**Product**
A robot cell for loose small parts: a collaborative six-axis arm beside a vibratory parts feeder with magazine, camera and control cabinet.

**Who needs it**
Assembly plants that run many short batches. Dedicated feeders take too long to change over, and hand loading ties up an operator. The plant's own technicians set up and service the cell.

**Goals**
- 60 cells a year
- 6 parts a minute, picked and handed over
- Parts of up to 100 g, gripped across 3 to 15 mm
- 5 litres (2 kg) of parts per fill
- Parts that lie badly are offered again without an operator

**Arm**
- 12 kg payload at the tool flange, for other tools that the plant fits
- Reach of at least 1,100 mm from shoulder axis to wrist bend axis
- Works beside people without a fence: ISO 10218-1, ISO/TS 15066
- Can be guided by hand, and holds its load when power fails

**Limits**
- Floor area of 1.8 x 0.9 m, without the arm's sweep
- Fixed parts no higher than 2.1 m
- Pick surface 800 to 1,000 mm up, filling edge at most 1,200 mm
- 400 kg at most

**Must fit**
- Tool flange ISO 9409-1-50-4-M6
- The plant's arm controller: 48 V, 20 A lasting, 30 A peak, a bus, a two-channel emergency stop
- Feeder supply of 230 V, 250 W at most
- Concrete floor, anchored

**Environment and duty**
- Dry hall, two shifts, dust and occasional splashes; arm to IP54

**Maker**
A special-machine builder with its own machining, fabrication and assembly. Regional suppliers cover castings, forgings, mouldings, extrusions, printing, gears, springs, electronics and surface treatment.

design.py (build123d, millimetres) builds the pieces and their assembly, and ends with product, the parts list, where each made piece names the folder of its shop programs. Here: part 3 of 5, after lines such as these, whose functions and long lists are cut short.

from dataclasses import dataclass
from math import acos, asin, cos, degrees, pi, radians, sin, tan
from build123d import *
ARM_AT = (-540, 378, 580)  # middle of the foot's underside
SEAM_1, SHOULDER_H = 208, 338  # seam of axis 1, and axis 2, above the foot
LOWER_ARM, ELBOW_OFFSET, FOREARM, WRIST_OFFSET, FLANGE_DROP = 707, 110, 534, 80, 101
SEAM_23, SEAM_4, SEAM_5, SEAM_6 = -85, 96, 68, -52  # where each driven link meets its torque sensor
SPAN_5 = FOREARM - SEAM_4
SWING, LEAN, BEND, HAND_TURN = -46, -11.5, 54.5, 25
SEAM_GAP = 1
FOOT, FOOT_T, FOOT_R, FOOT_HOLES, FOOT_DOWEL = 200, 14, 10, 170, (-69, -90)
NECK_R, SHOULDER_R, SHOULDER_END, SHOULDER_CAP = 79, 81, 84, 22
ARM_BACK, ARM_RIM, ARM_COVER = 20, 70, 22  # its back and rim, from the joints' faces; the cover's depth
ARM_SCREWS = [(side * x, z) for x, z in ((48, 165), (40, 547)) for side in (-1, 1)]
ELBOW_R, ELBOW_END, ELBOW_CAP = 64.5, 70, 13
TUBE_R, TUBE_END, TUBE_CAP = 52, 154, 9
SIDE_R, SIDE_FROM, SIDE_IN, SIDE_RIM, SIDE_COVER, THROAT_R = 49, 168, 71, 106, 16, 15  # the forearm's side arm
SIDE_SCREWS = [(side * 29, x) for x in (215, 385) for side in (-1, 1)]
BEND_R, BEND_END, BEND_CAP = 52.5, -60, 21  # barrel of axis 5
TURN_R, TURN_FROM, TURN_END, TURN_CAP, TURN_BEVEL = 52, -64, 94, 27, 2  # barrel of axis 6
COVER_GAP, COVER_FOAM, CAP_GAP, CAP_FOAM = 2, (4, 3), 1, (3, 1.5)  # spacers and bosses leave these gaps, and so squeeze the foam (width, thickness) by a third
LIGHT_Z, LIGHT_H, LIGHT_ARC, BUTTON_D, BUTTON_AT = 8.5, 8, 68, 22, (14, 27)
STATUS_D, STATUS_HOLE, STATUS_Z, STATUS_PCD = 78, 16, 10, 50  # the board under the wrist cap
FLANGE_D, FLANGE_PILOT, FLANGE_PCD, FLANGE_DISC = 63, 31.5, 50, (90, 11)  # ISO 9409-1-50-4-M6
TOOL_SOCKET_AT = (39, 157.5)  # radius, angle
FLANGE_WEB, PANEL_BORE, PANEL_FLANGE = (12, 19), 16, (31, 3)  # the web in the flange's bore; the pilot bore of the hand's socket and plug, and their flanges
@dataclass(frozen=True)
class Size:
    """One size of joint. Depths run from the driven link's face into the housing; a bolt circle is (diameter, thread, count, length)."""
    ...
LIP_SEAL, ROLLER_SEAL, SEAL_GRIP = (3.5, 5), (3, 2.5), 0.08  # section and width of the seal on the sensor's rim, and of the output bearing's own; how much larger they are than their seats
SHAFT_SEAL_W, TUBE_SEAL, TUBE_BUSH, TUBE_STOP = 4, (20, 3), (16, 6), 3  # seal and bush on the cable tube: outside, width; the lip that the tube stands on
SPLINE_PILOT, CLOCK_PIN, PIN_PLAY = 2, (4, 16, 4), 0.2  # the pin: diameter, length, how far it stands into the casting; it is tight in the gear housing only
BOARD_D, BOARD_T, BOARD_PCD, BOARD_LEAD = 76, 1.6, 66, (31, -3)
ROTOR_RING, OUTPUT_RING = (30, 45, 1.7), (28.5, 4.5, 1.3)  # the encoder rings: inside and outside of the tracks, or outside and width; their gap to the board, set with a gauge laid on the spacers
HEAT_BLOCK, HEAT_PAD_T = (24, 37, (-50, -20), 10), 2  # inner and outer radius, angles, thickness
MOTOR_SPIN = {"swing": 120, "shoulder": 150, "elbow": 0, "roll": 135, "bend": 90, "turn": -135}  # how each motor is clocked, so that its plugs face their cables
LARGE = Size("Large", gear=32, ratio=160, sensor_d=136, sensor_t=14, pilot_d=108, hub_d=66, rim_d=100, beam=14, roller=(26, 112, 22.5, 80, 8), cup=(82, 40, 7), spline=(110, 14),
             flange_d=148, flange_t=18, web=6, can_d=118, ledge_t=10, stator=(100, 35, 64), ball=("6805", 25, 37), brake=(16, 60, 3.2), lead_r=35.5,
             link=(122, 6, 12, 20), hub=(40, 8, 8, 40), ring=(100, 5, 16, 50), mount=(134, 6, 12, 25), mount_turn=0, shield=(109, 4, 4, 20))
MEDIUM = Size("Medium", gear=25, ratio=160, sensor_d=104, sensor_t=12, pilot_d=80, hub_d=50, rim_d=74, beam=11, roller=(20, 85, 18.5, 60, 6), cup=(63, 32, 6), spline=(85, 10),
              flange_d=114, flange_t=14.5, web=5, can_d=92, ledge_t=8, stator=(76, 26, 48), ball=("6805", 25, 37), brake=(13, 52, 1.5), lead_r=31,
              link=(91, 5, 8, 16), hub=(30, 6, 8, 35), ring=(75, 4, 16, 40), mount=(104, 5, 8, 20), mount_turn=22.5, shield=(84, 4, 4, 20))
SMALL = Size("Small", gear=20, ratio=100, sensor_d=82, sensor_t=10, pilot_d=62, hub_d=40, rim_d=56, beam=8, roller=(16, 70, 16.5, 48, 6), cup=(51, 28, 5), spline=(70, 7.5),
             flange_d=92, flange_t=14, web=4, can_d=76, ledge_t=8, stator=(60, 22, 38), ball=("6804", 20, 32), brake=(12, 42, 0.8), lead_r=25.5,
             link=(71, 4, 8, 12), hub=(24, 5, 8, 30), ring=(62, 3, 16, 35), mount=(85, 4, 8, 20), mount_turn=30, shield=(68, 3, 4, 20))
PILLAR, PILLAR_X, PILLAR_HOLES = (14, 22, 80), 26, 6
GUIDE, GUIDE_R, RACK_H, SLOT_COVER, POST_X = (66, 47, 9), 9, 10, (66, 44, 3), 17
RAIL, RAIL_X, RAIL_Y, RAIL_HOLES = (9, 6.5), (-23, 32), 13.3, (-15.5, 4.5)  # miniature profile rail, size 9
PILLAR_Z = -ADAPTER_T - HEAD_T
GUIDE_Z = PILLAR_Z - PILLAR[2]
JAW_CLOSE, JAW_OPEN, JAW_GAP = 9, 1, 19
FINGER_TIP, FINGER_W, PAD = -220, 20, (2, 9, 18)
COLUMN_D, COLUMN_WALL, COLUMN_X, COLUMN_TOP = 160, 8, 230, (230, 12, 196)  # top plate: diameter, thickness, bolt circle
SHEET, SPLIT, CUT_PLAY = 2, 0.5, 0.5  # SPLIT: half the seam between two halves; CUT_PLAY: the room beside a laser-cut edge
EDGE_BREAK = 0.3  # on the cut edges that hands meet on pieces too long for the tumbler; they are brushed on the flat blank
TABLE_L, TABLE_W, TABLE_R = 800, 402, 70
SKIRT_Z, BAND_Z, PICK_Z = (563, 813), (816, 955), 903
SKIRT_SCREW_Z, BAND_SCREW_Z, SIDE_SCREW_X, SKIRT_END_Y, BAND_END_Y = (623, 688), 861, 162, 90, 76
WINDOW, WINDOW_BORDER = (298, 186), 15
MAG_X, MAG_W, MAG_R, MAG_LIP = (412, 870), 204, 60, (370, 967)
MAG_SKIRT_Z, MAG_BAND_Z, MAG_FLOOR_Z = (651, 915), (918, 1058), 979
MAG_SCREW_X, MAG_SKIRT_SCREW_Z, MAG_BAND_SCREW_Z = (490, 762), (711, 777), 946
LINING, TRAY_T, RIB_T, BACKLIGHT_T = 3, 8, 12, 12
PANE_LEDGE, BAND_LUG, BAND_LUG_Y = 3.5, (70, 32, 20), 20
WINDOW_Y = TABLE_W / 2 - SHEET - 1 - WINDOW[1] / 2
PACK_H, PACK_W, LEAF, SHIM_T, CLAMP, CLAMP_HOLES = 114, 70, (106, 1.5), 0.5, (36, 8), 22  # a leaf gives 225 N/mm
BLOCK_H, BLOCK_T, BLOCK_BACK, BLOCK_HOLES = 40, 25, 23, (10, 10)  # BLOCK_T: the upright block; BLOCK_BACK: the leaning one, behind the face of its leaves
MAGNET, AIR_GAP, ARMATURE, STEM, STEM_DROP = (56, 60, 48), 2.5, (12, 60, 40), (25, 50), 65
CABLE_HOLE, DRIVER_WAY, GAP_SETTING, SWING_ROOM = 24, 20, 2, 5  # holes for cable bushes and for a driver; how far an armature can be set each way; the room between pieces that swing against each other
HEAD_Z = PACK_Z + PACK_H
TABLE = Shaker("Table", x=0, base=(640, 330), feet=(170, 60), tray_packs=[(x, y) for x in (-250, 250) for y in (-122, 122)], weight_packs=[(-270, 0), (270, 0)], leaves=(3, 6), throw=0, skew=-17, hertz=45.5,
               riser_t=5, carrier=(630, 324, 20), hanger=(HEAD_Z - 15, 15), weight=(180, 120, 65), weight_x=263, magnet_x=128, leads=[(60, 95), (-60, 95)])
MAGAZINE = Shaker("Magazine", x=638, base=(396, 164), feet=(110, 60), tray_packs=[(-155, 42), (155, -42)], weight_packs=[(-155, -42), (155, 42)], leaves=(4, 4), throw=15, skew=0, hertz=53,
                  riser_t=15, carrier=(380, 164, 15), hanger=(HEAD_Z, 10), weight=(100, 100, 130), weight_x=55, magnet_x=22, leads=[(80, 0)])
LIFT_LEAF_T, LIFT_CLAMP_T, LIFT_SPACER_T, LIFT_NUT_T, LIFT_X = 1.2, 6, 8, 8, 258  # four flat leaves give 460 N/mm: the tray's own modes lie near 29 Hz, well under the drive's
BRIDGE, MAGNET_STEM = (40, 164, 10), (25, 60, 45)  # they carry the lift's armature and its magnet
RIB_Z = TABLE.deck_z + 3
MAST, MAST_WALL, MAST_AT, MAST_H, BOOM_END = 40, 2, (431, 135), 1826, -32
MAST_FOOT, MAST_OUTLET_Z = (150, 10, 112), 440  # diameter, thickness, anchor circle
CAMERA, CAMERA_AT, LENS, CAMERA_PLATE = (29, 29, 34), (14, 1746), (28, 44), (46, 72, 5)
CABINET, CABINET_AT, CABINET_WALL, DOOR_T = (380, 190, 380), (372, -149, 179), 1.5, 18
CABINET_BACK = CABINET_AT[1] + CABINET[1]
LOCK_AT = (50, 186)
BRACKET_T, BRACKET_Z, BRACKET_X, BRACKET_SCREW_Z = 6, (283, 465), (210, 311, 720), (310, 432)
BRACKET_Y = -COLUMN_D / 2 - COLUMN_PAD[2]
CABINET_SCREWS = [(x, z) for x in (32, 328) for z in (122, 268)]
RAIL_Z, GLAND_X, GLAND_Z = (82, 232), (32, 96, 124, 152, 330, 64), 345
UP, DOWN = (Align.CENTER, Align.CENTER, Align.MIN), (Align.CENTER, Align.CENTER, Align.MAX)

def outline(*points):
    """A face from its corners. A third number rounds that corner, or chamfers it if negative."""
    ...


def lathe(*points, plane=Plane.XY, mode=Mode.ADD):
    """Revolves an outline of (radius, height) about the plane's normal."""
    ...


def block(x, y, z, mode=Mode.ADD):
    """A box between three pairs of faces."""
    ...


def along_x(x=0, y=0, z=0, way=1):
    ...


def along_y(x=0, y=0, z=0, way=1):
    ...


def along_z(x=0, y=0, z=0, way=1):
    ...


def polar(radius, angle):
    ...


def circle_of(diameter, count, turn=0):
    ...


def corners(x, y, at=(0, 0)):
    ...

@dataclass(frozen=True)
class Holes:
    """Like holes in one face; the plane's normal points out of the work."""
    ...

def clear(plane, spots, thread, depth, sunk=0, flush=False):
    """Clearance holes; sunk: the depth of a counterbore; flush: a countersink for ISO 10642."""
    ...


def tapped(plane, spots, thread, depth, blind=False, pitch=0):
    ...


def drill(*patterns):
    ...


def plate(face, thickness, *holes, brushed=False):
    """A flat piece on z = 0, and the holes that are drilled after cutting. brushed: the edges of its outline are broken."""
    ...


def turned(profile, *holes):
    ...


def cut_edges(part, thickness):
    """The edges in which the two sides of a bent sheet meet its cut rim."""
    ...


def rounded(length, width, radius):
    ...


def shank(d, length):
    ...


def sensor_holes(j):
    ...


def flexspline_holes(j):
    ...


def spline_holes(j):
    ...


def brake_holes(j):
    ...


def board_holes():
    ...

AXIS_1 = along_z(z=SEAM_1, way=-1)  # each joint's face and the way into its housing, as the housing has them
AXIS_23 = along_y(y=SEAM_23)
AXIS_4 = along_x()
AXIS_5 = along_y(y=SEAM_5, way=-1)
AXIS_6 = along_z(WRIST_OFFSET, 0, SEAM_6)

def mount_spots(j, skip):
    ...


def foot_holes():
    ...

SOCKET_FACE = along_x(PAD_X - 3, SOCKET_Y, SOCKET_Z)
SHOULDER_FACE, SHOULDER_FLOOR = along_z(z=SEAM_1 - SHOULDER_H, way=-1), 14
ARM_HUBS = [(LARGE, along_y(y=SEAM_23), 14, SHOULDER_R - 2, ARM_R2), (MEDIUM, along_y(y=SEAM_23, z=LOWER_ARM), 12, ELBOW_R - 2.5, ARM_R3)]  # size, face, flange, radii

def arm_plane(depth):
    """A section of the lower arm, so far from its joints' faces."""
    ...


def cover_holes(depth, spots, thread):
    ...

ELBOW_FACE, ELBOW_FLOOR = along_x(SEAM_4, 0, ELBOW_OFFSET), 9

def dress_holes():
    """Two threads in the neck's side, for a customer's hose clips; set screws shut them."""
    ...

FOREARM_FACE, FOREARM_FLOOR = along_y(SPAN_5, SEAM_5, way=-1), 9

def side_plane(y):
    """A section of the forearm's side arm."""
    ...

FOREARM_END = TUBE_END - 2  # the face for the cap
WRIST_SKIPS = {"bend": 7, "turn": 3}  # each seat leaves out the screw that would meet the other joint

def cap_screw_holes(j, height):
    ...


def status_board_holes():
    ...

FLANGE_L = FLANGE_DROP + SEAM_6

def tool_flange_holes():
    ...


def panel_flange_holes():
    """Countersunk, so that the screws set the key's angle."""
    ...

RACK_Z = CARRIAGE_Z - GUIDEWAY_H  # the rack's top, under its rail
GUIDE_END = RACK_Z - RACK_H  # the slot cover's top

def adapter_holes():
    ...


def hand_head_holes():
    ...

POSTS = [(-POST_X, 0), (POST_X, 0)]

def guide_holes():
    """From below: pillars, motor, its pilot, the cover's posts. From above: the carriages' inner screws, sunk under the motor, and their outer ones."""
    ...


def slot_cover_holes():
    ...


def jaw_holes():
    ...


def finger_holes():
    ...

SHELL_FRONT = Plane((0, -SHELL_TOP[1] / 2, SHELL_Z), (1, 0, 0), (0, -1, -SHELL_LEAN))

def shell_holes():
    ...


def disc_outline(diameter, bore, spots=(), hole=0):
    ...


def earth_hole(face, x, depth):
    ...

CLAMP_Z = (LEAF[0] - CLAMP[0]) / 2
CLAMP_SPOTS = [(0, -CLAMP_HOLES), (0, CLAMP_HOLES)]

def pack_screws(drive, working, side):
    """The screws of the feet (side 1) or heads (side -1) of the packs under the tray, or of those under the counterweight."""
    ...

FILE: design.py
def make_leaf_spring(thickness, thread):
    return plate(rounded(LEAF[0], PACK_W, 2), thickness, clear(along_z(z=thickness), corners(CLAMP_Z, CLAMP_HOLES), thread, thickness))


MAGNET_SCREWS = [(0, -18), (0, 18)]
MAGNET_BACK = MAGNET[2] / 2 + 2  # from the middle of its poles to the face that it is screwed by


def weight_screws(drive):
    """The screws of one block, about its middle: they hold it to the hanger from below."""
    return corners(12, 45, at=(22 - drive.weight[0] / 2, 0)) if drive is TABLE else corners(35, 38)


def weight_places(drive):
    """The table's two blocks stand on their packs, beside the tray's ribs; the magazine's one stands on the hanger, and reaches up through the carrier."""
    if drive is TABLE:
        return [Rot(0, 0, turn) * Pos(drive.weight_x, 0, HEAD_Z) for turn in (0, 180)]
    return [Pos(drive.weight_x, 0, sum(drive.hanger))]


def hanger_window(start, drive):
    """Lets the armature and its stem through."""
    end = drive.magnet_x - MAGNET[0] / 2 + GAP_SETTING + 1.5
    with Locations(((start + end) / 2, 0)):
        RectangleRounded(end - start, ARMATURE[1] + 2 * SWING_ROOM, 5, mode=Mode.SUBTRACT)


def hanger_outline(drive):
    """The table's is a straight tie between its two blocks. The magazine's is a Z, whose ends lie on the two counterweight packs."""
    half = drive.weight[1] / 2 + 5
    with BuildSketch() as hanger:
        if drive is TABLE:
            RectangleRounded(2 * (drive.weight_x + weight_screws(drive)[1][0] + 12), 2 * half, 8)
            hanger_window(-MAGNET_BACK - MAGNET_STEM[0] - 8 - SWING_ROOM, drive)
        else:
            x, y = drive.weight_packs[1]
            out, waist, free = x + BLOCK_BACK + 7, 105, x - BLOCK_BACK - 26
            add(outline((-out, -y - PACK_W / 2, 5), (-waist, -y - PACK_W / 2, 5), (-waist + 20, -half, 10), (free, -half, 10), (free, y - PACK_W / 2, 10), (x + 5, y - PACK_W / 2, 5),
                        (x + 5, y + PACK_W / 2, 5), (waist, y + PACK_W / 2, 5), (waist - 20, half, 10), (-free, half, 10), (-free, PACK_W / 2 - y, 10), (-out, PACK_W / 2 - y, 5)))
            hanger_window(drive.stem_x - STEM[0] / 2 - GAP_SETTING - SWING_ROOM, drive)
    return hanger.face()


def hanger_holes(drive):
    """For the magnet and the blocks and, on the magazine, for the packs' heads."""
    t = drive.hanger[1]
    blocks = [(place * Pos(*spot)).position for place in weight_places(drive) for spot in weight_screws(drive)]
    holes = [clear(along_z(drive.magnet_x, 0, t), MAGNET_SCREWS, 8, t, flush=True), clear(along_z(way=-1), [(p.X, -p.Y) for p in blocks], 8, t)]
    return holes if drive is TABLE else holes + [clear(along_z(z=t), pack_screws(drive, False, -1), 8, t, flush=True)]


def make_hanger(drive):
    return plate(hanger_outline(drive), drive.hanger[1], *hanger_holes(drive))


def counterweight_holes(drive):
    under = tapped(along_z(way=-1), weight_screws(drive), 8, 18, blind=True)
    if drive is not TABLE:
        return [under]
    height = drive.weight[2]
    return [under, clear(along_z(-drive.weight_x, 0, height), pack_screws(drive, False, -1)[2:], 8, height, sunk=9)]


def make_counterweight(drive):
    with BuildPart() as weight:
        Box(*drive.weight, align=UP)
        drill(*counterweight_holes(drive))
    return weight.part


def magnet_holes():
    return tapped(along_z(way=-1), MAGNET_SCREWS, 8, 14)


def make_magnet():
    """A potted coil on an E core; its three poles face -x."""
    x, y, z = MAGNET
    with BuildPart() as magnet:
        block((3 - x / 2, x / 2), (-y / 2, y / 2), (0, z))
        fillet(magnet.edges().filter_by(Axis.Z), 3)
        for pole in ((-y / 2 + 3, -y / 2 + 12), (-9, 9), (y / 2 - 12, y / 2 - 3)):
            block((-x / 2, 4 - x / 2), pole, (6, z - 2))
        drill(magnet_holes())
    return magnet.part


ARMATURE_SCREWS = [(-15, 0), (15, 0)]


def armature_holes():
    return tapped(along_x(way=-1), ARMATURE_SCREWS, 6, ARMATURE[0])


def make_armature():
    with BuildPart() as armature:
        block((0, ARMATURE[0]), (-ARMATURE[1] / 2, ARMATURE[1] / 2), (-ARMATURE[2] / 2, ARMATURE[2] / 2))
        drill(armature_holes())
    return armature.part


def stem_holes():
    return [tapped(along_z(), [(0, -14), (0, 14)], 8, 20, blind=True), clear(along_x(-STEM[0] / 2, 0, ARMATURE[2] / 2 - STEM_DROP, -1), ARMATURE_SCREWS, 6, STEM[0], sunk=6.5)]


def make_armature_stem():
    with BuildPart() as stem:
        Box(*STEM, STEM_DROP, align=DOWN)
        drill(*stem_holes())
    return stem.part


def riser_outline():
    return rounded(30, PACK_W - 10, 4)


def riser_holes(drive):
    return clear(along_z(z=drive.riser_t), [(0, -BLOCK_HOLES[1]), (0, BLOCK_HOLES[1])], 8, drive.riser_t)


def make_riser(drive):
    return plate(riser_outline(), drive.riser_t, riser_holes(drive))


def stem_screws(x):
    return [(x + u, v) for u, v in stem_holes()[0].spots]


def carrier_outline(drive):
    """The table's is a ladder round the counterweights and the lift's armature; the magazine's has a window for its counterweight and for the feeler gauge."""
    length, width = [size + 2 * SWING_ROOM for size in drive.weight[:2]]
    with BuildSketch() as carrier:
        RectangleRounded(*drive.carrier[:2], 15)
        if drive is TABLE:
            with Locations((-drive.weight_x, 0), (drive.weight_x, 0)):
                RectangleRounded(length + 6, width + 4, 10, mode=Mode.SUBTRACT)
            RectangleRounded(BRIDGE[0] + 2 * SWING_ROOM, BRIDGE[1] + 2 * SWING_ROOM + 4, 6, mode=Mode.SUBTRACT)
        else:
            with Locations((drive.weight_x - 7, 0)):
                RectangleRounded(length + 14, width, 8, mode=Mode.SUBTRACT)
    return carrier.face()


def carrier_holes(drive):
    """For the packs' heads; then the table's for the lift's magnet and posts, the magazine's for its ribs and its earth strap; last the wide ones in which the armature is set."""
    t = drive.carrier[2]
    top = along_z(z=t)
    heads, setting = clear(top, pack_screws(drive, True, -1), 8, t), Holes(top, stem_screws(drive.stem_x), 8 + 2 * GAP_SETTING, t)
    if drive is TABLE:
        return [heads, clear(top, stem_screws(-MAGNET_BACK - MAGNET_STEM[0] / 2), 8, t), clear(along_z(way=-1), post_screws(), 8, t), setting]
    return [heads, clear(along_z(-drive.x, way=-1), [(x, y) for x in MAG_SCREW_X for y in MAG_RIB_FEET], 6, t, flush=True), earth_hole(top, drive.inward * (drive.carrier[0] / 2 - 10), t), setting]


def make_carrier(drive):
    return plate(carrier_outline(drive), drive.carrier[2], *carrier_holes(drive))


# ---------------------------------------------------------------- the table's lift: four flat leaves, level with the tray's centre of mass, and a magnet under it
LIFT_LEAF_Z = PICK_Z - LINING - TRAY_T - LIFT_SPACER_T - LIFT_LEAF_T
LIFT_POST = (CLAMP[0] - 1, PACK_W, LIFT_LEAF_Z - TABLE.deck_z)
BRIDGE_Z = RIB_Z - BRIDGE[2]
LIFT_MAGNET_Z = BRIDGE_Z - ARMATURE[0] - AIR_GAP - MAGNET[0] / 2


def lift_spots(end):
    """The leaves' outer ends, on the posts (1), their middles (0), or their inner ends, under the tray (-1)."""
    return corners(LIFT_X + end * CLAMP_Z, TABLE.tray_packs[1][1])


def lift_screws(end):
    return [(x + u, y + v) for x, y in lift_spots(end) for u, v in CLAMP_SPOTS]


def lift_plate_outline():
    return rounded(CLAMP[0], PACK_W, 2)


def post_screws():
    """They come up through the carrier, and free the whole tray; a long driver reaches them through chassis and base."""
    return [(x, y + side * BLOCK_HOLES[1]) for x, y in lift_spots(1) for side in (-1, 1)]


LIFT_CLAMP = clear(along_z(z=LIFT_CLAMP_T), CLAMP_SPOTS, 6, LIFT_CLAMP_T, flush=True)
LIFT_SPACER = clear(along_z(z=LIFT_SPACER_T), CLAMP_SPOTS, 6, LIFT_SPACER_T)
LIFT_NUT = tapped(along_z(z=LIFT_NUT_T), CLAMP_SPOTS, 6, LIFT_NUT_T)


def make_lift_plate(holes):
    return plate(lift_plate_outline(), holes.depth, holes)

def lift_post_holes():
    return [tapped(along_z(z=LIFT_POST[2]), CLAMP_SPOTS, 6, 20, blind=True), tapped(along_z(way=-1), [(0, -BLOCK_HOLES[1]), (0, BLOCK_HOLES[1])], 8, 18, blind=True)]


def make_lift_post():
    with BuildPart() as post:
        Box(*LIFT_POST, align=UP)
        drill(*lift_post_holes())
    return post.part


def magnet_stem_holes():
    return [tapped(along_z(), stem_holes()[0].spots, 8, 16, blind=True),
            clear(along_x(-MAGNET_STEM[0] / 2, 0, LIFT_MAGNET_Z - TABLE.carrier_z, -1), [(v, u) for u, v in MAGNET_SCREWS], 8, MAGNET_STEM[0])]


def make_magnet_stem():
    with BuildPart() as stem:
        Box(*MAGNET_STEM, align=DOWN)
        drill(*magnet_stem_holes())
    return stem.part


def bridge_outline():
    return rounded(*BRIDGE[:2], 4)


def bridge_holes():
    return [clear(along_z(z=BRIDGE[2]), [(v, u) for u, v in ARMATURE_SCREWS], 6, BRIDGE[2]), clear(along_z(way=-1), corners(BRIDGE_SCREW_X, BAND_END_Y), 5, BRIDGE[2])]


def make_bridge():
    return plate(bridge_outline(), BRIDGE[2], *bridge_holes())


# ================================================================ trays
TRAY_HALF = (TABLE_L / 2 - SHEET, TABLE_W / 2 - SHEET)
TRAY_Z, MAG_TRAY_Z = PICK_Z - LINING - TRAY_T, MAG_FLOOR_Z - LINING - TRAY_T
RIB_H, MAG_RIB_H = TRAY_Z - RIB_Z, MAG_TRAY_Z - MAGAZINE.deck_z
LONG_RIB_SCREWS, CROSS_RIB_SCREWS, MAG_RIB_SCREWS = (-350, -230, 230, 350), (-150, 0, 150), (-60, 60)
BRIDGE_SCREW_X, MAG_RIB_FEET, TRAY_EARTH = 11, (-60, 0, 60), (376, 0)
PANE = (WINDOW[0] - 2 * WINDOW_BORDER, WINDOW[1] - 2 * WINDOW_BORDER)
FRAME_SCREWS = [*corners(75, (WINDOW[1] - WINDOW_BORDER) / 2), *corners((WINDOW[0] - WINDOW_BORDER) / 2, 40)]
LAMP_SCREWS = corners((WINDOW[0] - WINDOW_BORDER) / 2, 60)


def halving(at, height, start):
    """The slots by which two ribs cross."""
    with Locations(*[(u, start + height / 4) for u in (-at, at)]):
        Rectangle(RIB_T + CUT_PLAY, height / 2, mode=Mode.SUBTRACT)


def long_rib_outline():
    with BuildSketch() as rib:
        Rectangle(2 * TRAY_HALF[0], RIB_H, align=(Align.CENTER, Align.MIN))
        with Locations((0, RIB_H)):
            RectangleRounded(WINDOW[0] + 2, 2 * (BACKLIGHT_T + 1.5), 0.5, mode=Mode.SUBTRACT)
        halving(SIDE_SCREW_X, RIB_H, 0)
    return rib.face()


def cross_rib_outline():
    with BuildSketch() as rib:
        Rectangle(2 * TRAY_HALF[1], RIB_H, align=(Align.CENTER, Align.MIN))
        halving(BAND_END_Y, RIB_H, RIB_H / 2)
    return rib.face()


def magazine_rib_outline():
    half, foot = MAG_W / 2 - SHEET, MAGAZINE.carrier[1] / 2 - 10
    knee = MAG_BAND_Z[0] + 5 - MAGAZINE.deck_z
    with BuildSketch() as rib:
        add(outline((-foot, 0), (foot, 0), (half - 6, knee), (half, knee), (half, MAG_RIB_H), (-half, MAG_RIB_H), (-half, knee), (6 - half, knee)))
        with Locations((0, MAG_RIB_H / 2)):
            RectangleRounded(70, 60, 15, mode=Mode.SUBTRACT)
    return rib.face()


def rib_holes(half, height, band, tops):
    """In its ends for the band, so high over its foot, and in its top for the plate."""
    ends = [tapped(along_x(side * half, band, RIB_T / 2, side), [(0, 0)], 6, 14, blind=True) for side in (-1, 1)]
    return [*ends, tapped(along_y(y=height, z=RIB_T / 2), [(u, 0) for u in tops], 5, 12, blind=True)]


def rib_feet(spots, thread, depth):
    return tapped(along_y(z=RIB_T / 2, way=-1), [(u, 0) for u in spots], thread, depth, blind=True)


def long_rib_holes():
    return [*rib_holes(TRAY_HALF[0], RIB_H, BAND_SCREW_Z - RIB_Z, LONG_RIB_SCREWS), rib_feet((-BRIDGE_SCREW_X, BRIDGE_SCREW_X), 5, 12)]


def cross_rib_holes():
    return rib_holes(TRAY_HALF[1], RIB_H, BAND_SCREW_Z - RIB_Z, CROSS_RIB_SCREWS)


def magazine_rib_holes():
    return [*rib_holes(MAG_W / 2 - SHEET, MAG_RIB_H, MAG_BAND_SCREW_Z - MAGAZINE.deck_z, MAG_RIB_SCREWS), rib_feet(MAG_RIB_FEET, 6, 17)]


def band_lug_outline():
    return rounded(*BAND_LUG[:2], 2)


def band_lug_holes():
    """It hangs under the magazine's floor, and holds the ends of both halves of the band."""
    (_, height, t), middle = BAND_LUG, MAG_TRAY_Z - BAND_LUG[1] / 2
    return [tapped(along_z(z=t), [(side * BAND_LUG_Y, MAG_BAND_SCREW_Z - middle) for side in (-1, 1)], 6, t), tapped(along_y(y=height / 2, z=t / 2), [(side * BAND_LUG_Y, 0) for side in (-1, 1)], 5, 10, blind=True)]


def make_band_lug():
    return plate(band_lug_outline(), BAND_LUG[2], *band_lug_holes())


def make_long_rib():
    return plate(long_rib_outline(), RIB_T, *long_rib_holes())


def make_cross_rib():
    return plate(cross_rib_outline(), RIB_T, *cross_rib_holes())


def make_magazine_rib():
    return plate(magazine_rib_outline(), RIB_T, *magazine_rib_holes())


def table_top_outline(opening):
    with BuildSketch() as top:
        RectangleRounded(2 * (TRAY_HALF[0] - CUT_PLAY), 2 * (TRAY_HALF[1] - CUT_PLAY), TABLE_R - SHEET - CUT_PLAY)
        with Locations((0, WINDOW_Y + opening[2])):
            Rectangle(opening[0], opening[1], mode=Mode.SUBTRACT)
    return top.face()


def tray_plate_outline():
    return table_top_outline((*[size + 2 * (PANE_LEDGE + CUT_PLAY) for size in PANE], 0))


def tray_plate_holes():
    top = along_z(z=TRAY_T)
    ribs = [(x, side * BAND_END_Y) for x in LONG_RIB_SCREWS for side in (-1, 1)] + [(side * SIDE_SCREW_X, y) for y in CROSS_RIB_SCREWS for side in (-1, 1)]
    return [clear(top, ribs, 5, TRAY_T, flush=True), tapped(top, [(u, WINDOW_Y + v) for u, v in FRAME_SCREWS], 3, TRAY_T), tapped(top, [(u, WINDOW_Y + v) for u, v in LAMP_SCREWS], 4, TRAY_T),
            clear(top, lift_screws(-1), 6, TRAY_T, flush=True), earth_hole(along_z(way=-1), TRAY_EARTH[0], TRAY_T)]


def make_tray_plate():
    return plate(tray_plate_outline(), TRAY_T, *tray_plate_holes())


def table_lining_outline():
    return table_top_outline((WINDOW[0] + 2 * CUT_PLAY, WINDOW[1] + 2 * CUT_PLAY + 10, 5))


def make_table_lining():
    return plate(table_lining_outline(), LINING)


def window_frame_outline():
    with BuildSketch() as frame:
        Rectangle(*WINDOW)
        Rectangle(PANE[0] + 2 * CUT_PLAY, PANE[1] + 2 * CUT_PLAY, mode=Mode.SUBTRACT)
    return frame.face()


def window_frame_holes():
    return clear(along_z(z=LINING), FRAME_SCREWS, 3, LINING, flush=True)


def make_window_frame():
    return plate(window_frame_outline(), LINING, window_frame_holes())


PANE_T, PANE_BED_T, LAMP_BEZEL = 8, 3, 1  # the bed is squeezed to 2; the backlight's bezel stands so far up into the tray's opening


def pane_outline(ledge=PANE_LEDGE):
    return rounded(PANE[0] + 2 * ledge, PANE[1] + 2 * ledge, 1)


def make_window():
    """Its bed presses its ledge up against the frame, so that its top is flush whatever the sheet's thickness; it is changed from above."""
    with BuildPart() as pane:
        extrude(pane_outline(), amount=PANE_T - LINING)
        extrude(pane_outline(0), amount=PANE_T)
    return pane.part


def pane_bed_outline():
    """It lies on the backlight's bezel, and presses with about 180 N: the pane's 25 N of inertia can't shift it."""
    with BuildSketch() as bed:
        add(pane_outline())
        add(pane_outline(0), mode=Mode.SUBTRACT)
    return bed.face()


def make_window_bed():
    return plate(pane_bed_outline(), PANE_BED_T)


def backlight_holes():
    return clear(along_z(way=-1), LAMP_SCREWS, 4, BACKLIGHT_T)


def make_backlight():
    with BuildPart() as lamp:
        Box(*WINDOW, BACKLIGHT_T, align=UP)
        extrude(along_z(z=BACKLIGHT_T) * pane_outline(), amount=LAMP_BEZEL)
        drill(backlight_holes())
    return lamp.part


def magazine_floor_outline():
    y, x, r = [size - SHEET - CUT_PLAY for size in (MAG_W / 2, MAG_X[1], MAG_R)]
    return outline((MAG_LIP[0], -y), (x, -y, r), (x, y, r), (MAG_LIP[0], y))


def magazine_floor_holes():
    top, lug = along_z(z=TRAY_T), MAG_X[1] - SHEET - BAND_LUG[2] / 2
    return [clear(top, [(x, y) for x in MAG_SCREW_X for y in MAG_RIB_SCREWS], 5, TRAY_T, flush=True), clear(top, [(lug, side * BAND_LUG_Y) for side in (-1, 1)], 5, TRAY_T, flush=True)]


def make_magazine_floor():
    return plate(magazine_floor_outline(), TRAY_T, *magazine_floor_holes())


def make_magazine_lining():
    return plate(magazine_floor_outline(), LINING)


# ================================================================ mast and camera
MAST_L, BOOM_L = MAST_H - MAST / 2 - MAST_FOOT[1], MAST_AT[0] - BOOM_END  # to where their middles meet
GROMMET, BOOM_HOLE = 22, -10
CAMERA_PLATE_X = CAMERA_AT[0] - 7
BOOM_SCREWS = [(CAMERA_PLATE_X + dx, MAST_H - MAST / 2 + 2) for dx in (-9, 9)]
CAMERA_SCREWS = [(CAMERA_AT[0] + dx, CAMERA_AT[1] + 22) for dx in (-10, 10)]


def mast_section():
    with BuildSketch() as section:
        RectangleRounded(MAST, MAST, 4)
        RectangleRounded(MAST - 2 * MAST_WALL, MAST - 2 * MAST_WALL, 4 - MAST_WALL, mode=Mode.SUBTRACT)
    return section.face()


def mast_holes():
    return Holes(along_y(y=-MAST / 2, z=MAST_OUTLET_Z - MAST_FOOT[1], way=-1), [(0, 0)], GROMMET, MAST_WALL)


def make_mast():
    with BuildPart() as mast:
        extrude(mast_section(), amount=MAST_L + MAST)
        split(bisect_by=Plane((0, 0, MAST_L), z_dir=(1, 0, -1)))
        drill(mast_holes())
    return mast.part


def boom_holes():
    side = along_y(y=-MAST / 2, way=-1)
    return [Holes(side, [(x - MAST_AT[0], z - MAST_H + MAST / 2) for x, z in BOOM_SCREWS], 6, MAST_WALL, countersink=7), Holes(along_z(z=MAST / 2), [(BOOM_HOLE, 0)], GROMMET, MAST_WALL)]


def make_boom():
    with BuildPart() as boom:
        extrude(along_x(-BOOM_L) * mast_section(), amount=BOOM_L + MAST)
        split(bisect_by=Plane((0, 0, 0), z_dir=(-1, 0, 1)))
        drill(*boom_holes())
    return boom.part


def make_rivet_nut():
    """Countersunk, M4; drawn without the bulge that setting gives it"""
    return turned([(2, 0), (3.5, 0), (3, -0.5), (3, -10), (2, -10)])


def make_boom_plug():
    with BuildPart() as plug:
        extrude(rounded(MAST, MAST, 4), amount=-2)
        chamfer(plug.edges().group_by(Axis.Z)[0], 1.5)
        extrude(rounded(MAST - 2 * MAST_WALL + 0.06, MAST - 2 * MAST_WALL + 0.06, 2.03), amount=12)
        extrude(rounded(MAST - 9, MAST - 9, 1), amount=12, mode=Mode.SUBTRACT)
    return plug.part


def make_grommet():
    r = GROMMET / 2
    return turned([(r - 1.5, -MAST_WALL - 1), (r + 1.5, -MAST_WALL - 1), (r + 1.5, -MAST_WALL), (r, -MAST_WALL), (r, 0), (r + 2, 0), (r + 2, 1), (r - 1.5, 1)])


def mast_foot_outline():
    return disc_outline(MAST_FOOT[0], 12, circle_of(MAST_FOOT[2], 4), 10)


def make_mast_foot():
    return plate(mast_foot_outline(), MAST_FOOT[1])


def camera_plate_outline():
    with BuildSketch() as bracket:
        with Locations((CAMERA_PLATE_X, MAST_H - 5 - CAMERA_PLATE[1] / 2)):
            RectangleRounded(*CAMERA_PLATE[:2], 3)
    return bracket.face()


def camera_plate_holes():
    return [clear(along_z(z=CAMERA_PLATE[2]), BOOM_SCREWS, 4, CAMERA_PLATE[2]), clear(along_z(way=-1), [(x, -z) for x, z in CAMERA_SCREWS], 3, CAMERA_PLATE[2])]


def make_camera_plate():
    return plate(camera_plate_outline(), CAMERA_PLATE[2], *camera_plate_holes())


def camera_holes():
    return [tapped(along_y(y=CAMERA[1] / 2), [(x - CAMERA_AT[0], CAMERA_AT[1] - z) for x, z in CAMERA_SCREWS], 3, 5), tapped(along_z(way=-1), [(0, 0)], 25.4, 6, pitch=0.794)]  # C-mount


def make_camera():
    with BuildPart() as camera:
        extrude(rounded(*CAMERA[:2], 2), amount=CAMERA[2])
        with Locations((0, -3, CAMERA[2])):
            Box(15, 14, 17, align=UP)
        lathe((0, CAMERA[2] + 17), (7, CAMERA[2] + 17), (6.5, CAMERA[2] + 46), (4.5, CAMERA[2] + 54), (0, CAMERA[2] + 54), plane=along_z(y=-3))
        drill(*camera_holes())
    return camera.part


def make_lens():
    r, length = LENS[0] / 2, LENS[1]
    rings = [p for z in (-12, -25) for p in ((r - 1, z + 2), (r + 0.8, z + 2), (r + 0.8, z - 2), (r - 1, z - 2))]
    return turned([(0, 4), (12.7, 4), (12.7, 0), (r - 1, 0), *rings, (r - 1, 8 - length), (r, 8 - length), (r, -length, -0.6), (r - 2, -length), (r - 3, 3 - length), (0, 2 - length)])


def make_nut(d):
    with BuildPart() as nut:
        with BuildSketch():
            RegularPolygon({16: 10, 22: 13.5}[d], 6, major_radius=False)
            Circle(d / 2, mode=Mode.SUBTRACT)
        extrude(amount={16: 5, 22: 4}[d])
    return nut.part


# ================================================================ cabinet; its corner at the door's lower left is the origin
RETURN, PANEL_T, PANEL_GAP = 20, 4, 12
PANEL_Y = CABINET[1] - CABINET_WALL - PANEL_GAP  # the mounting panel's back
INLETS = [(x, 140) for x in (300, 260, 220)]  # mains, stop circuit, network
HINGE_AT = (CABINET[0] - 5, -9)
SWITCH_AT, EARTH_AT, DOOR_EARTH_X = (70, 300), (110, 90), 300  # on the right side, and inside the door


def bracket_outline():
    """The cabinet's bracket from above: along the column, across, and along the cabinet's back."""
    t, y0, y1 = BRACKET_T, BRACKET_Y, CABINET_BACK
    x0, x1, x2 = BRACKET_X
    return outline((x0, y0), (x0, y0 - t), (x1 + t, y0 - t, 2 * t), (x1 + t, y1, t), (x2, y1), (x2, y1 + t), (x1, y1 + t, 2 * t), (x1, y0, t))


def bracket_holes():
    back = [(CABINET_AT[0] + x, CABINET_AT[2] + z) for x, z in CABINET_SCREWS]
    return [clear(along_y(y=BRACKET_Y - BRACKET_T, way=-1), [(COLUMN_X, z) for z in BRACKET_SCREW_Z], 10, BRACKET_T), tapped(along_y(y=CABINET_BACK, way=-1), back, 6, BRACKET_T)]


BRACKET_CORNER = 20


def make_cabinet_bracket():
    with BuildPart() as bracket:
        extrude(along_z(z=BRACKET_Z[0]) * bracket_outline(), amount=BRACKET_Z[1] - BRACKET_Z[0])
        fillet(bracket.edges().filter_by(Axis.Y).group_by(Axis.X)[0], BRACKET_CORNER)
        chamfer(cut_edges(bracket.part, BRACKET_T), EDGE_BREAK)
        drill(*bracket_holes())
    return bracket.part


def make_enclosure():
    (x, y, z), w = CABINET, CABINET_WALL
    with BuildPart() as box:
        block((0, x), (0, y), (0, z))
        fillet(box.edges().filter_by(Axis.Y), 3)
        block((RETURN - w, x - RETURN + w), (-8, 0), (RETURN - w, z - RETURN + w))
        block((w, x - w), (w, y - w), (w, z - w), mode=Mode.SUBTRACT)
        block((RETURN, x - RETURN), (-9, w + 1), (RETURN, z - RETURN), mode=Mode.SUBTRACT)
        for at in (60, z - 60):
            block((x - 9, x - 1), (HINGE_AT[1], 0), (at - 10, at + 10))
            lathe((0, at - 10), (4, at - 10), (4, at + 10), (0, at + 10), plane=along_z(*HINGE_AT))
            lathe((0, at - 22), (2, at - 22), (2, at + 22), (0, at + 22), plane=along_z(*HINGE_AT))
        back = along_y(y=y - w, way=-1)
        drill(clear(back, CABINET_SCREWS, 6, w), Holes(back, [(u, GLAND_Z) for u in GLAND_X], 16.2, w), Holes(along_z(way=-1), [(u, -v) for u, v in INLETS], 16.2, w),
              Holes(along_x(x), [SWITCH_AT], 22.3, w))
    return box.part


def make_door():
    (x, _, z), w = CABINET, CABINET_WALL
    with BuildPart() as door:
        block((-2, x + 2), (-4 - DOOR_T, -4), (-1, z + 1))
        fillet(door.edges().filter_by(Axis.Y), 2.5)
        block((-2 + w, x + 2 - w), (-4 - DOOR_T + w, -3), (w - 1, z + 1 - w), mode=Mode.SUBTRACT)
        block((x - 2, x + 3), (HINGE_AT[1], 0), (w - 1, z + 1 - w), mode=Mode.SUBTRACT)
        for at in (60, z - 60):
            block((x - 10, x + 3), (-15, 0), (at - 10.2, at + 10.2), mode=Mode.SUBTRACT)
            for start in (at - 20.1, at + 10.1):
                block((x - 9, x - 1), (-4 - DOOR_T + 1, HINGE_AT[1]), (start, start + 10))
                lathe((0, start), (4, start), (4, start + 10), (0, start + 10), plane=along_z(*HINGE_AT))
                lathe((0, start), (2.05, start), (2.05, start + 10), (0, start + 10), plane=along_z(*HINGE_AT), mode=Mode.SUBTRACT)
        drill(Holes(along_y(y=-4 - DOOR_T, way=-1), [LOCK_AT], 22.3, w))
    return door.part


CAM_Z = -(4 + DOOR_T + CABINET_WALL)


def make_lock_case():
    with BuildPart() as case:
        extrude(rounded(32, 50, 8), amount=6, taper=10)
        lathe((0, 0), (11, 0), (11, CAM_Z + 0.1), (0, CAM_Z + 0.1))
        lathe((0, 7), (9, 7), (9, 0), (6, 0), (6, CAM_Z), (0, CAM_Z), mode=Mode.SUBTRACT)
    return case.part


def make_lock_spindle():
    with BuildPart() as spindle:
        lathe((0, 5), (8.9, 5, -0.5), (8.9, 0.05), (5.97, 0.05), (5.97, CAM_Z), (0, CAM_Z))
        block((-4, 4), (-4, 4), (CAM_Z - 2.8, CAM_Z))
        with Locations((0, 0, 5)):
            Box(12, 3, 3, align=DOWN, mode=Mode.SUBTRACT)
        drill(spindle_holes())
    return spindle.part


def spindle_holes():
    return tapped(along_z(z=CAM_Z - 2.8, way=-1), [(0, 0)], 6, 15)


def make_lock_tongue():
    with BuildPart() as tongue:
        with BuildSketch(along_z(z=CAM_Z)):
            with Locations((-15, 0)):
                SlotCenterToCenter(30, 18)
            Rectangle(8.1, 8.1, mode=Mode.SUBTRACT)
        extrude(amount=-3)
    return tongue.part


def make_panel_standoff():
    """Its stud screws the cabinet to the bracket; the panel comes off it without loosening the cabinet."""
    with BuildPart() as standoff:
        with BuildSketch():
            RegularPolygon(13 / 2, 6, major_radius=False)
        extrude(amount=PANEL_GAP)
        lathe(*shank(6, 10), (3, 0), (0, 0))
        with Locations((0, 0, PANEL_GAP)):
            Cylinder(3, 9, align=DOWN, mode=Mode.SUBTRACT)
    return standoff.part


RAIL_L, RAIL_SCREWS = 280, (-130, 130)


def panel_outline():
    with BuildSketch() as panel:
        with Locations((CABINET[0] / 2, 170)):
            RectangleRounded(334, 290, 4)
        with Locations(*CABINET_SCREWS):
            Circle(3.3, mode=Mode.SUBTRACT)
    return panel.face()


def panel_holes():
    return tapped(along_z(z=PANEL_T), [(CABINET[0] / 2 - 10 + u, z) for u in RAIL_SCREWS for z in RAIL_Z], 4, PANEL_T)


def make_mounting_panel():
    return plate(panel_outline(), PANEL_T, panel_holes())


def make_din_rail():
    """EN 60715 top-hat rail, 35 x 7.5."""
    half = [(13.5, 0), (13.5, 6.5), (17.5, 6.5), (17.5, 7.5), (12.5, 7.5), (12.5, 1)]
    with BuildPart() as rail:
        extrude(along_x() * outline(*half, *[(-u, v) for u, v in half[::-1]]), amount=RAIL_L / 2, both=True)
        drill(clear(along_z(z=1), [(u, 0) for u in RAIL_SCREWS], 4, 1))
    return rail.part


def make_rail_device(width, height, depth):
    """A unit that snaps on the rail, with a step for its terminals at top and bottom."""
    half = [(17.55, 7.5), (17.55, 6.45), (17.1, 6.45), (17.55, 5), (height / 2, 5), (height / 2, depth - 15), (height / 2 - 14, depth - 15), (height / 2 - 14, depth)]
    with BuildPart() as device:
        extrude(along_x() * outline(*half, *[(-u, v) for u, v in half[::-1]]), amount=width / 2, both=True)
    return device.part


def make_gland():
    with BuildPart() as gland:
        lathe((0, -8), (8, -8), (8, 0), (7.6, 0), (7.6, 5.5), (10.6, 5.5), (10.6, 19), (7.6, 25), (0, 25))
        with BuildSketch():
            RegularPolygon(9.5, 6, major_radius=False)
        extrude(amount=3.5)
        Cylinder(4.5, 60, mode=Mode.SUBTRACT)
    return gland.part


def make_earth_stud():
    """A weld stud with its lock washer, ring lug and nut."""
    return turned([(0, 0), (7, 0), (7, 1), (6, 1), (6, 4), (5, 4), (5, 9), (3, 9), (3, 16, -0.5), (0, 16)])


def make_main_switch():
    with BuildPart() as switch:
        block((-22, 22), (-22, 22), (-50, -CABINET_WALL))
        lathe((0, -CABINET_WALL), (11, -CABINET_WALL), (11, 5), (0, 5))
    return switch.part


def make_switch_knob():
    with BuildPart() as knob:
        lathe((0, 8), (24, 8, 2), (24, 0), (11, 0), (11, 6), (0, 6))
        block((-5, 5), (-20, 20), (8, 22))
    return knob.part


# ================================================================ where the links stand
BASE = Pos(*ARM_AT)
SHOULDER = BASE * Pos(0, 0, SHOULDER_H) * Rot(0, 0, SWING)
LOWER = SHOULDER * Rot(0, LEAN, 0)
ELBOW = LOWER * Pos(0, 0, LOWER_ARM) * Rot(0, BEND, 0)
FORE = ELBOW * Pos(SEAM_4, 0, ELBOW_OFFSET)
WRIST = FORE * Pos(SPAN_5, 0, 0) * Rot(0, -LEAN - BEND, 0)
HAND = WRIST * Pos(WRIST_OFFSET, 0, -FLANGE_DROP) * Rot(0, 0, HAND_TURN)
BOX = Pos(*CABINET_AT)
HERE = Location()


@dataclass(frozen=True)
class Joint:
    name: str
    size: Size
    housing: str  # the body that holds the motor
    link: str  # the body on the torque sensor
    fixed: Location  # the joint's frame in the housing
    output: Location  # the same frame, turned with the link
    span: tuple
    pose: float
    rating: tuple  # N m rated and peak, degrees a second

    motor = property(lambda self: self.fixed * Rot(0, 0, MOTOR_SPIN[self.name]))
    rotor = property(lambda self: f"{self.name} rotor")


# A rating is what the motor gives for good (2.75, 1.17 and 0.7 N m) through its gear at 75%, or what the gear bears on average (281, 140 and 64 N m), whichever is less; the peak is the gear's repeated peak.
# With 12 kg held out level, axis 2 carries about 330 N m: over its rating and under its peak, so that pose is for a part of each cycle.
# The output bearings have full-size rollers (C = 26, 16 and 14 kN), and bear 540, 250 and 175 N m of tilt for their life; axis 1 meets 330 at rest, axis 4 meets 100.
JOINTS = [Joint("swing", LARGE, "frame", "shoulder", BASE * AXIS_1.location, SHOULDER * SHOULDER_FACE.location, (-270, 270), SWING, (280, 480, 120)),
          Joint("shoulder", LARGE, "shoulder", "lower arm", SHOULDER * AXIS_23.location, LOWER * ARM_HUBS[0][1].location, (-180, 180), LEAN, (280, 480, 120)),
          Joint("elbow", MEDIUM, "elbow", "lower arm", ELBOW * AXIS_23.location, LOWER * ARM_HUBS[1][1].location, (-225, 85), BEND, (140, 225, 125)),
          Joint("roll", SMALL, "forearm", "elbow", FORE * AXIS_4.location, ELBOW * ELBOW_FACE.location, (-180, 180), 0, (52, 105, 200)),
          Joint("bend", SMALL, "wrist", "forearm", WRIST * AXIS_5.location, FORE * FOREARM_FACE.location, (-180, 180), 90 - LEAN - BEND, (52, 105, 200)),
          Joint("turn", SMALL, "wrist", "hand", WRIST * AXIS_6.location, HAND * Pos(0, 0, FLANGE_L), (-270, 270), HAND_TURN, (52, 105, 200))]
LUG_H = 9  # the power cores lie flat on their screw terminals, so high over the board; the bus passes over them
STATUS_PLUGS = {"power": (29, -42), "bus": (29, -5), "hand": (14, 95), "socket": (13, -75)}  # likewise, under the status board

# ================================================================ every copy, with its body and its step of assembly
PLACES, BODIES, JOINS, BENDS, ORDER, PARTS = {}, {"frame": []}, [], [], [], {}


def put(name, place, body="frame"):
    PLACES.setdefault(name, []).append(place)
    copy = f"{name}-{len(PLACES[name])}"
    BODIES.setdefault(body, []).append(copy)
    return copy


def point(frame, x=0, y=0, z=0):
    return (frame * Pos(x, y, z)).position


def way(frame, x=0, y=0, z=1):
    return [round(v, 5) for v in (point(frame, x, y, z) - point(frame)).normalized()]


def step(copies, frame=HERE, side=(0, 0, 1), travel=60):
    return {"put": [copies] if isinstance(copies, str) else copies, "from": way(frame, *side), "travel": travel}


def path(copies, frame, *moves):
    return {"put": [copies] if isinstance(copies, str) else copies, "path": [[round(v, 3) for v in point(frame, *move) - point(frame)] for move in moves]}


def first(copy):
    return {"put": [copy]}


def group(name, *steps):
    ORDER.append({"group": name, "steps": list(steps)})
    return f"@{name}"


def join(kind, one, *others):
    JOINS.extend([one, other, kind] for other in others)


def screws(name, frame, holes, body="frame", lift=0):
    """Puts a screw in each hole, and gives the step that drives them."""
    places = [frame * p * Pos(0, 0, lift) for p in holes.places()]
    return step([put(name, p, body) for p in places], places[0], travel=float(name.rpartition("x")[2]) + 4)


def earth_screws(frame, holes, body="frame"):
    places = [frame * p for p in holes.places()]
    return step([put("Earth screw", p, body) for p in places], places[0], travel=15)


def bush_in(piece, name, place):
    bush = put(name, place)
    join("press", piece, bush)
    return step(bush, place, travel=20)


def cap_screw(circle):
    return f"Cap screw M{circle[1]}x{circle[3]}"


BACK, FRONT = (0, 0, 1), (0, 0, -1)


def fit_joint(a):
    """Builds one joint on its driven link, from the torque sensor to the drive board; it comes apart again in the opposite order."""
    j, n, out, fixed, motor = a.size, a.size.name, a.output, a.fixed, a.motor
    sensor, foil, tube = [put(f"{n} {name}", out, a.link) for name in ("torque sensor", "gauge foil", "cable tube")]
    inner, cup, centring = [put(f"{n} {name}", out, a.link) for name in ("roller bearing inner ring", "flexspline", "centring sleeve")]
    outer, case, spline = [put(f"{n} {name}", motor, a.housing) for name in ("roller bearing outer ring", "gear housing", "circular spline")]
    seal, roller_seal = put(f"{n} lip seal", fixed * Pos(0, 0, SEAM_GAP), a.housing), put(f"{n} roller bearing seal", fixed * along_z(z=j.roller_at + 2 + ROLLER_SEAL[1], way=-1).location, a.housing)
    pin = put("Dowel 4x16", motor * Pos(*polar(j.mount[0] / 2, j.pin_turn), j.ledge_at + CLOCK_PIN[2] - CLOCK_PIN[1]), a.housing)
    can, stator, shield, brake = [put(f"{n} {name}", motor, a.housing) for name in ("motor housing", "motor stator", "end shield", "brake body")]
    shaft, rotor, wave, hub, disc = [put(f"{n} {name}", motor, a.rotor) for name in ("rotor shaft", "motor rotor", "wave generator", "brake hub", "brake disc")]
    balls = [[put(f"Bearing {j.ball[0]} {ring} ring", motor * Pos(0, 0, z), body) for ring, body in (("inner", a.rotor), ("outer", a.housing))] for z in (j.ball_at, j.shield_at - 2)]
    shaft_seal = put(f"Shaft seal {j.ball[1]}", motor * Pos(0, 0, j.wall_at - 0.5), a.housing)
    tube_seal, tube_bush = put("Tube seal", motor * Pos(0, 0, j.spline_at - TUBE_SEAL[1] - 1), a.rotor), put("Tube bush", motor * Pos(0, 0, j.shaft_end), a.rotor)
    bush = put("Motor lead bush", motor * along_z(j.lead_r, 0, j.shield_at - 2, -1).location, a.housing)
    rotor_ring = put("Rotor encoder ring", motor * Pos(0, 0, j.brake_end + 1), a.rotor)
    output_ring = put("Output encoder ring", out * Pos(0, 0, j.board_at - OUTPUT_RING[2]), a.link)
    spacers = [put("Board spacer", motor * Pos(u, v, j.brake_end), a.housing) for u, v in board_holes().spots]
    sink, pad = put("Heat block", motor * Pos(0, 0, j.brake_end), a.housing), put("Thermal pad", motor * Pos(0, 0, j.board_at - HEAT_PAD_T), a.housing)
    on_board = motor * Pos(0, 0, j.board_at)
    board = put("Drive board", on_board, a.housing)
    in_sensor, in_board = put("Strain relief", out * Rot(180, 0, 0), a.link), put("Strain relief", on_board * Pos(0, 0, BOARD_T), a.housing)
    join("glue", sensor, foil, tube)  # the tube's glue sets with the motor on, so that it stands true in its bush
    join("glue", can, stator)
    join("glue", shaft, rotor, wave, hub)
    join("glue", sink, brake, pad)
    join("press", tube, output_ring)
    join("press", shaft, balls[0][0], balls[1][0], tube_bush, rotor_ring)
    join("press", inner, centring)
    join("press", case, pin, seal)
    join("press", sensor, in_sensor)
    join("press", board, in_board)
    join("press", can, shaft_seal)
    join("press", wave, tube_seal)
    join("press", shield, bush)
    PARTS[a.name] = dict(stator=stator, rotor=rotor, wave=wave, cup=cup)
    turning = group(f"{a.name} rotor set", first(shaft), step(tube_bush, fixed, BACK, 15), step(rotor, fixed, BACK, 80), step(balls[0], fixed, FRONT, 40), step(balls[1], fixed, BACK, 40))
    bushed = group(f"{a.name} shield", first(shield), step(bush, fixed, FRONT, 15))
    drive = group(f"{a.name} motor", first(can), step(stator, fixed, BACK), step(turning, fixed, BACK, 70), step(shaft_seal, fixed, FRONT), step(bushed, fixed, BACK, 40),
                  step([brake, hub, disc], fixed, BACK, 30), screws(cap_screw(j.shield), motor, brake_holes(j)[0], a.housing), step(wave, fixed, FRONT), step(tube_seal, fixed, FRONT, 30),
                  step(rotor_ring, fixed, BACK, 20), step(sink, fixed, BACK, 20), step(pad, fixed, BACK, 20))
    gear = group(f"{a.name} gear", first(case), step(pin, fixed, BACK, 40), step([inner, outer, roller_seal], fixed, FRONT, 45), step(centring, fixed, FRONT, 40), step(cup, fixed, BACK),
                 step(spline, fixed, BACK, 30), screws(cap_screw(j.ring), motor, spline_holes(j), a.housing), step(seal, fixed, FRONT, 20))
    gauged = group(f"{a.name} sensor", first(sensor), step(foil, fixed, FRONT, 10), step(in_sensor, fixed, FRONT, 15))
    far = j.tube_end + 20
    return [step(gauged, fixed, BACK, 40), screws(cap_screw(j.link), out, sensor_holes(j)[0], a.link), step(gear, fixed, BACK, 40),
            screws(cap_screw(j.hub), out, flexspline_holes(j), a.link), step(tube, fixed, BACK, 90), step(drive, fixed, BACK, far), step(output_ring, fixed, BACK, 20), step(spacers, fixed, BACK, 20),
            step(board, fixed, BACK, 20), screws("Cap screw M3x20", on_board, board_holes(), a.housing), step(in_board, fixed, BACK, 15)]


def close_joint(a):
    """The screws that draw the housing onto its joint, driven from the cap's side. The two flange faces take liquid gasket."""
    j = a.size
    return screws(cap_screw(j.mount), a.fixed, clear(along_z(z=j.ledge_end), mount_spots(j, WRIST_SKIPS.get(a.name)), j.mount[1], j.ledge_t), a.housing)


def gasket_on(casting, name, place, body):
    gasket = put(name, place, body)
    join("glue", casting, gasket)
    return step(gasket, place, travel=20)


def cap_on(a, casting, name, end, height, cap=None):
    place = a.fixed * Pos(0, 0, end)
    return [gasket_on(casting, f"{a.size.name} cap gasket", place, a.housing), step(cap or put(name, place, a.housing), place, travel=40),
            screws("Cap screw M3x10" if a.size is SMALL else "Cap screw M4x12", place, cap_screw_holes(a.size, height), a.housing)]


def place_wrist_cap(a):
    place = a.fixed * Pos(0, 0, TURN_END - SEAM_6)
    cap = put("Wrist cap", place, "wrist")
    turns = [place * Rot(0, 0, 90 * k) for k in range(4)]
    guides = [put("Light guide", p * Pos(0, 0, -0.15), "wrist") for p in turns]  # each lies in its glue on the sill of its window
    buttons = [put("Guiding button", place * Pos(side * BUTTON_AT[0], BUTTON_AT[1], TURN_CAP - 1), "wrist") for side in (-1, 1)]
    on_board = place * Pos(0, 0, STATUS_Z)
    join("glue", cap, *guides, *buttons)
    return group("wrist cap", first(cap), *[step(g, p, (1, 0, 0), 20) for g, p in zip(guides, turns)], step(buttons, place, travel=10), step(put("Status board", on_board, "wrist"), place, FRONT, 20),
                 screws("Tapping screw 2.9x9.5", on_board, status_board_holes(), "wrist"))

def place_arm():
    swing, shoulder, elbow, roll, bend, turn = JOINTS
    stacks = {a.name: fit_joint(a) for a in JOINTS}
    base, swivel, lower, bow = put("Base", BASE), put("Shoulder", SHOULDER, "shoulder"), put("Lower arm", LOWER, "lower arm"), put("Elbow", ELBOW, "elbow")
    fore, wrist, flange = put("Forearm", FORE, "forearm"), put("Wrist", WRIST, "wrist"), put("Tool flange", HAND, "hand")
    socket = put("Tool socket", HAND * Rot(0, 0, TOOL_SOCKET_AT[1]) * Pos(TOOL_SOCKET_AT[0], 0, FLANGE_L - FLANGE_DISC[1]), "hand")
    cross_hole = HAND * tool_flange_holes()[-1].places()[0]
    plug = put("Blanking plug", cross_hole, "hand")
    join("press", flange, plug)
    on_web = HAND * Pos(0, 0, FLANGE_WEB[0])
    last = group("axis 6", first(flange), step(socket, HAND, FRONT, 40), step(put("Hand socket", on_web, "hand"), HAND, FRONT, 40), screws("Flush screw M3x8", on_web, panel_flange_holes(), "hand"),
                 step(plug, cross_hole, travel=10), *stacks["turn"])
    head = group("wrist", first(wrist), step(last, turn.fixed, FRONT, 170), close_joint(turn), *cap_on(turn, wrist, "", TURN_END - SEAM_6, TURN_CAP, place_wrist_cap(turn)))
    side = FORE * side_plane(SIDE_RIM + COVER_GAP).location
    spacers = [put("Forearm cover spacer", side * Pos(*spot, -COVER_GAP), "forearm") for spot in SIDE_SCREWS]
    plugs = [screws("Set screw M6x5", ELBOW, holes, "elbow", lift=-2.4) for holes in dress_holes()]
    upper = group("elbow", first(bow), *plugs, *stacks["roll"], step(fore, roll.fixed, BACK, 160), close_joint(roll), *cap_on(roll, fore, "Forearm cap", FOREARM_END, TUBE_CAP + 2),
                  *stacks["bend"], step(head, bend.fixed, BACK, 160), close_joint(bend), *cap_on(bend, wrist, "Bend cap", SEAM_5 - BEND_END, BEND_CAP),
                  gasket_on(fore, "Forearm gasket", side * Pos(0, 0, -COVER_GAP), "forearm"), step(spacers, side, travel=20), step(put("Forearm cover", side, "forearm"), side, travel=30),
                  screws("Button screw M4x20", side, cover_holes(SIDE_COVER, SIDE_SCREWS, 4), "forearm"))
    upper = group("lower arm", first(lower), *stacks["elbow"], step(upper, elbow.fixed, BACK, 180), close_joint(elbow), *cap_on(elbow, bow, "Elbow cap", ELBOW_END - SEAM_23, ELBOW_CAP),
                  *stacks["shoulder"], *place_hand())
    on_pad = BASE * SOCKET_FACE.location
    foot = group("base", first(swivel), *stacks["swing"], step(base, swing.fixed, BACK, 210), close_joint(swing), step(put("Base socket", on_pad), on_pad, travel=30))
    lid = LOWER * arm_plane(ARM_RIM + COVER_GAP).location
    dowel = put("Dowel 6x12", BASE * Pos(*FOOT_DOWEL, -7))
    join("press", dowel, "Arm column plate-1")
    return [step(dowel, travel=15), step(foot, travel=80), screws("Foot screw M8x14", BASE, foot_holes()), step(upper, shoulder.fixed, FRONT, 200), close_joint(shoulder),
            *cap_on(shoulder, swivel, "Shoulder cap", SHOULDER_END - SEAM_23, SHOULDER_CAP), gasket_on(lower, "Lower arm gasket", lid * Pos(0, 0, -COVER_GAP), "lower arm"),
            step([put("Arm cover spacer", lid * Pos(*spot, -COVER_GAP), "lower arm") for spot in ARM_SCREWS], lid, travel=20),
            step(put("Lower arm cover", lid, "lower arm"), lid, travel=40), screws("Cover screw M5x25", lid, cover_holes(ARM_COVER, ARM_SCREWS, 5), "lower arm")]


def place_hand():
    """The hand is built aside; its plug's lead is plugged to the motor before the housing goes on. It goes into its adapter as one unit, which also mates its plug, and two screws hold it."""
    at = lambda name, place=HERE, body="hand": put(name, HAND * place, body)
    halves = [Rot(0, 0, 0), Rot(0, 0, 180)]
    adapter, dowel = at("Hand adapter"), at("Dowel 6x12", Pos(0, -FLANGE_PCD / 2, -5))
    head, plug = at("Hand head"), at("Hand plug", Pos(0, 0, PILLAR_Z))
    pillars = [at("Hand pillar", half * Pos(PILLAR_X, 0, PILLAR_Z)) for half in halves]
    guide, case, shaft = at("Jaw guide"), at("Hand motor", Pos(0, 0, GUIDE_Z)), at("Hand motor shaft", Pos(0, 0, GUIDE_Z), "pinion")
    pinion = at("Pinion", Pos(0, 0, GUIDE_END + 1), "pinion")
    on_cover = HAND * Pos(0, 0, GUIDE_END - SLOT_COVER[2])
    cover, posts = put("Slot cover", on_cover, "hand"), [at("Cover post", Pos(*spot)) for spot in POSTS]
    collar, band, hood, shell = at("Hand collar"), at("Hand light band"), at("Cable hood"), at("Hand shell")
    faces = [[at("Hand guard", half * SHELL_FRONT.location), at("Hand bow", half)] for half in halves]
    jaws, fingers = [], []
    for half, body in zip(halves, ("right jaw", "left jaw")):
        on_rack = half * Pos(0, RAIL_Y, RACK_Z)
        jaws.append(group(f"{body} slide", first(at("Jaw", half, body)), step([at("Jaw rail", on_rack, body), at("Rail carriage", on_rack)], HAND, BACK, 20),
                          screws("Cap screw M3x10", HAND * half, jaw_holes()[1], body)))
        finger, pad = at("Finger", half, body), at("Finger pad", half * along_x(JAW_GAP / 2 - 0.3, 0, FINGER_TIP + PAD[2] / 2).location, body)
        join("glue", finger, pad)
        padded = group(f"{body} finger", first(finger), step(pad, HAND * half, (-1, 0, 0), 10))
        fingers += [step(padded, HAND * half, (0, -1, 0), 40), screws("Cap screw M3x20", HAND * half, finger_holes(), body)]
    join("press", dowel, "Tool flange-1")
    join("glue", shaft, pinion)
    join("glue", band, collar, shell, faces[0][1], faces[1][1])
    join("glue", shell, hood, faces[0][0], faces[1][0])
    on_pillars, on_motor, _, _, inner, outer = guide_holes()
    housing = group("hand housing", first(shell), step(band, HAND, BACK, 20), step(collar, HAND, BACK, 20), step(hood, HAND, (1, 0, 0), 20), step(faces[0], HAND, (0, -1, 0), 30), step(faces[1], HAND, (0, 1, 0), 30))
    wired = group("hand head", first(head), step(plug, HAND, FRONT, 50), screws("Flush screw M3x8", HAND * Pos(0, 0, PILLAR_Z), panel_flange_holes(), "hand"))
    hand = group("hand", first(guide), step(pillars, HAND, BACK, 20), screws("Cap screw M4x12", HAND, on_pillars, "hand"), *[step(jaw, HAND, FRONT, 20) for jaw in jaws],
                 screws("Cap screw M3x8", HAND, inner, "hand"), screws("Cap screw M3x12", HAND, outer, "hand"), step([case, shaft], HAND, BACK, 110), screws("Cap screw M2.5x10", HAND, on_motor, "hand"),
                 step(pinion, HAND, FRONT, 40), step(posts, HAND, FRONT, 50), step(cover, HAND, FRONT, 30), screws("Cap screw M3x35", on_cover, slot_cover_holes(), "hand"),
                 step(wired, HAND, BACK, 30), screws("Flush screw M4x16", HAND, hand_head_holes()[1], "hand"),
                 step(housing, HAND, FRONT, 160), *[screws("Cap screw M3x10", HAND, holes, "hand") for holes in shell_holes()], *fingers)
    return [step(dowel, HAND, FRONT, 15), step(adapter, HAND, FRONT, 30), screws("Cap screw M6x16", HAND, adapter_holes()[0], "hand"), step(hand, HAND, FRONT, 50),
            *[screws("Cap screw M4x12", HAND, holes, "hand") for holes in adapter_holes()[2:]]]


def anchors(name, at, spots, top):
    return step([put(name, Pos(at[0] + u, at[1] + v, top)) for u, v in spots], travel=30)
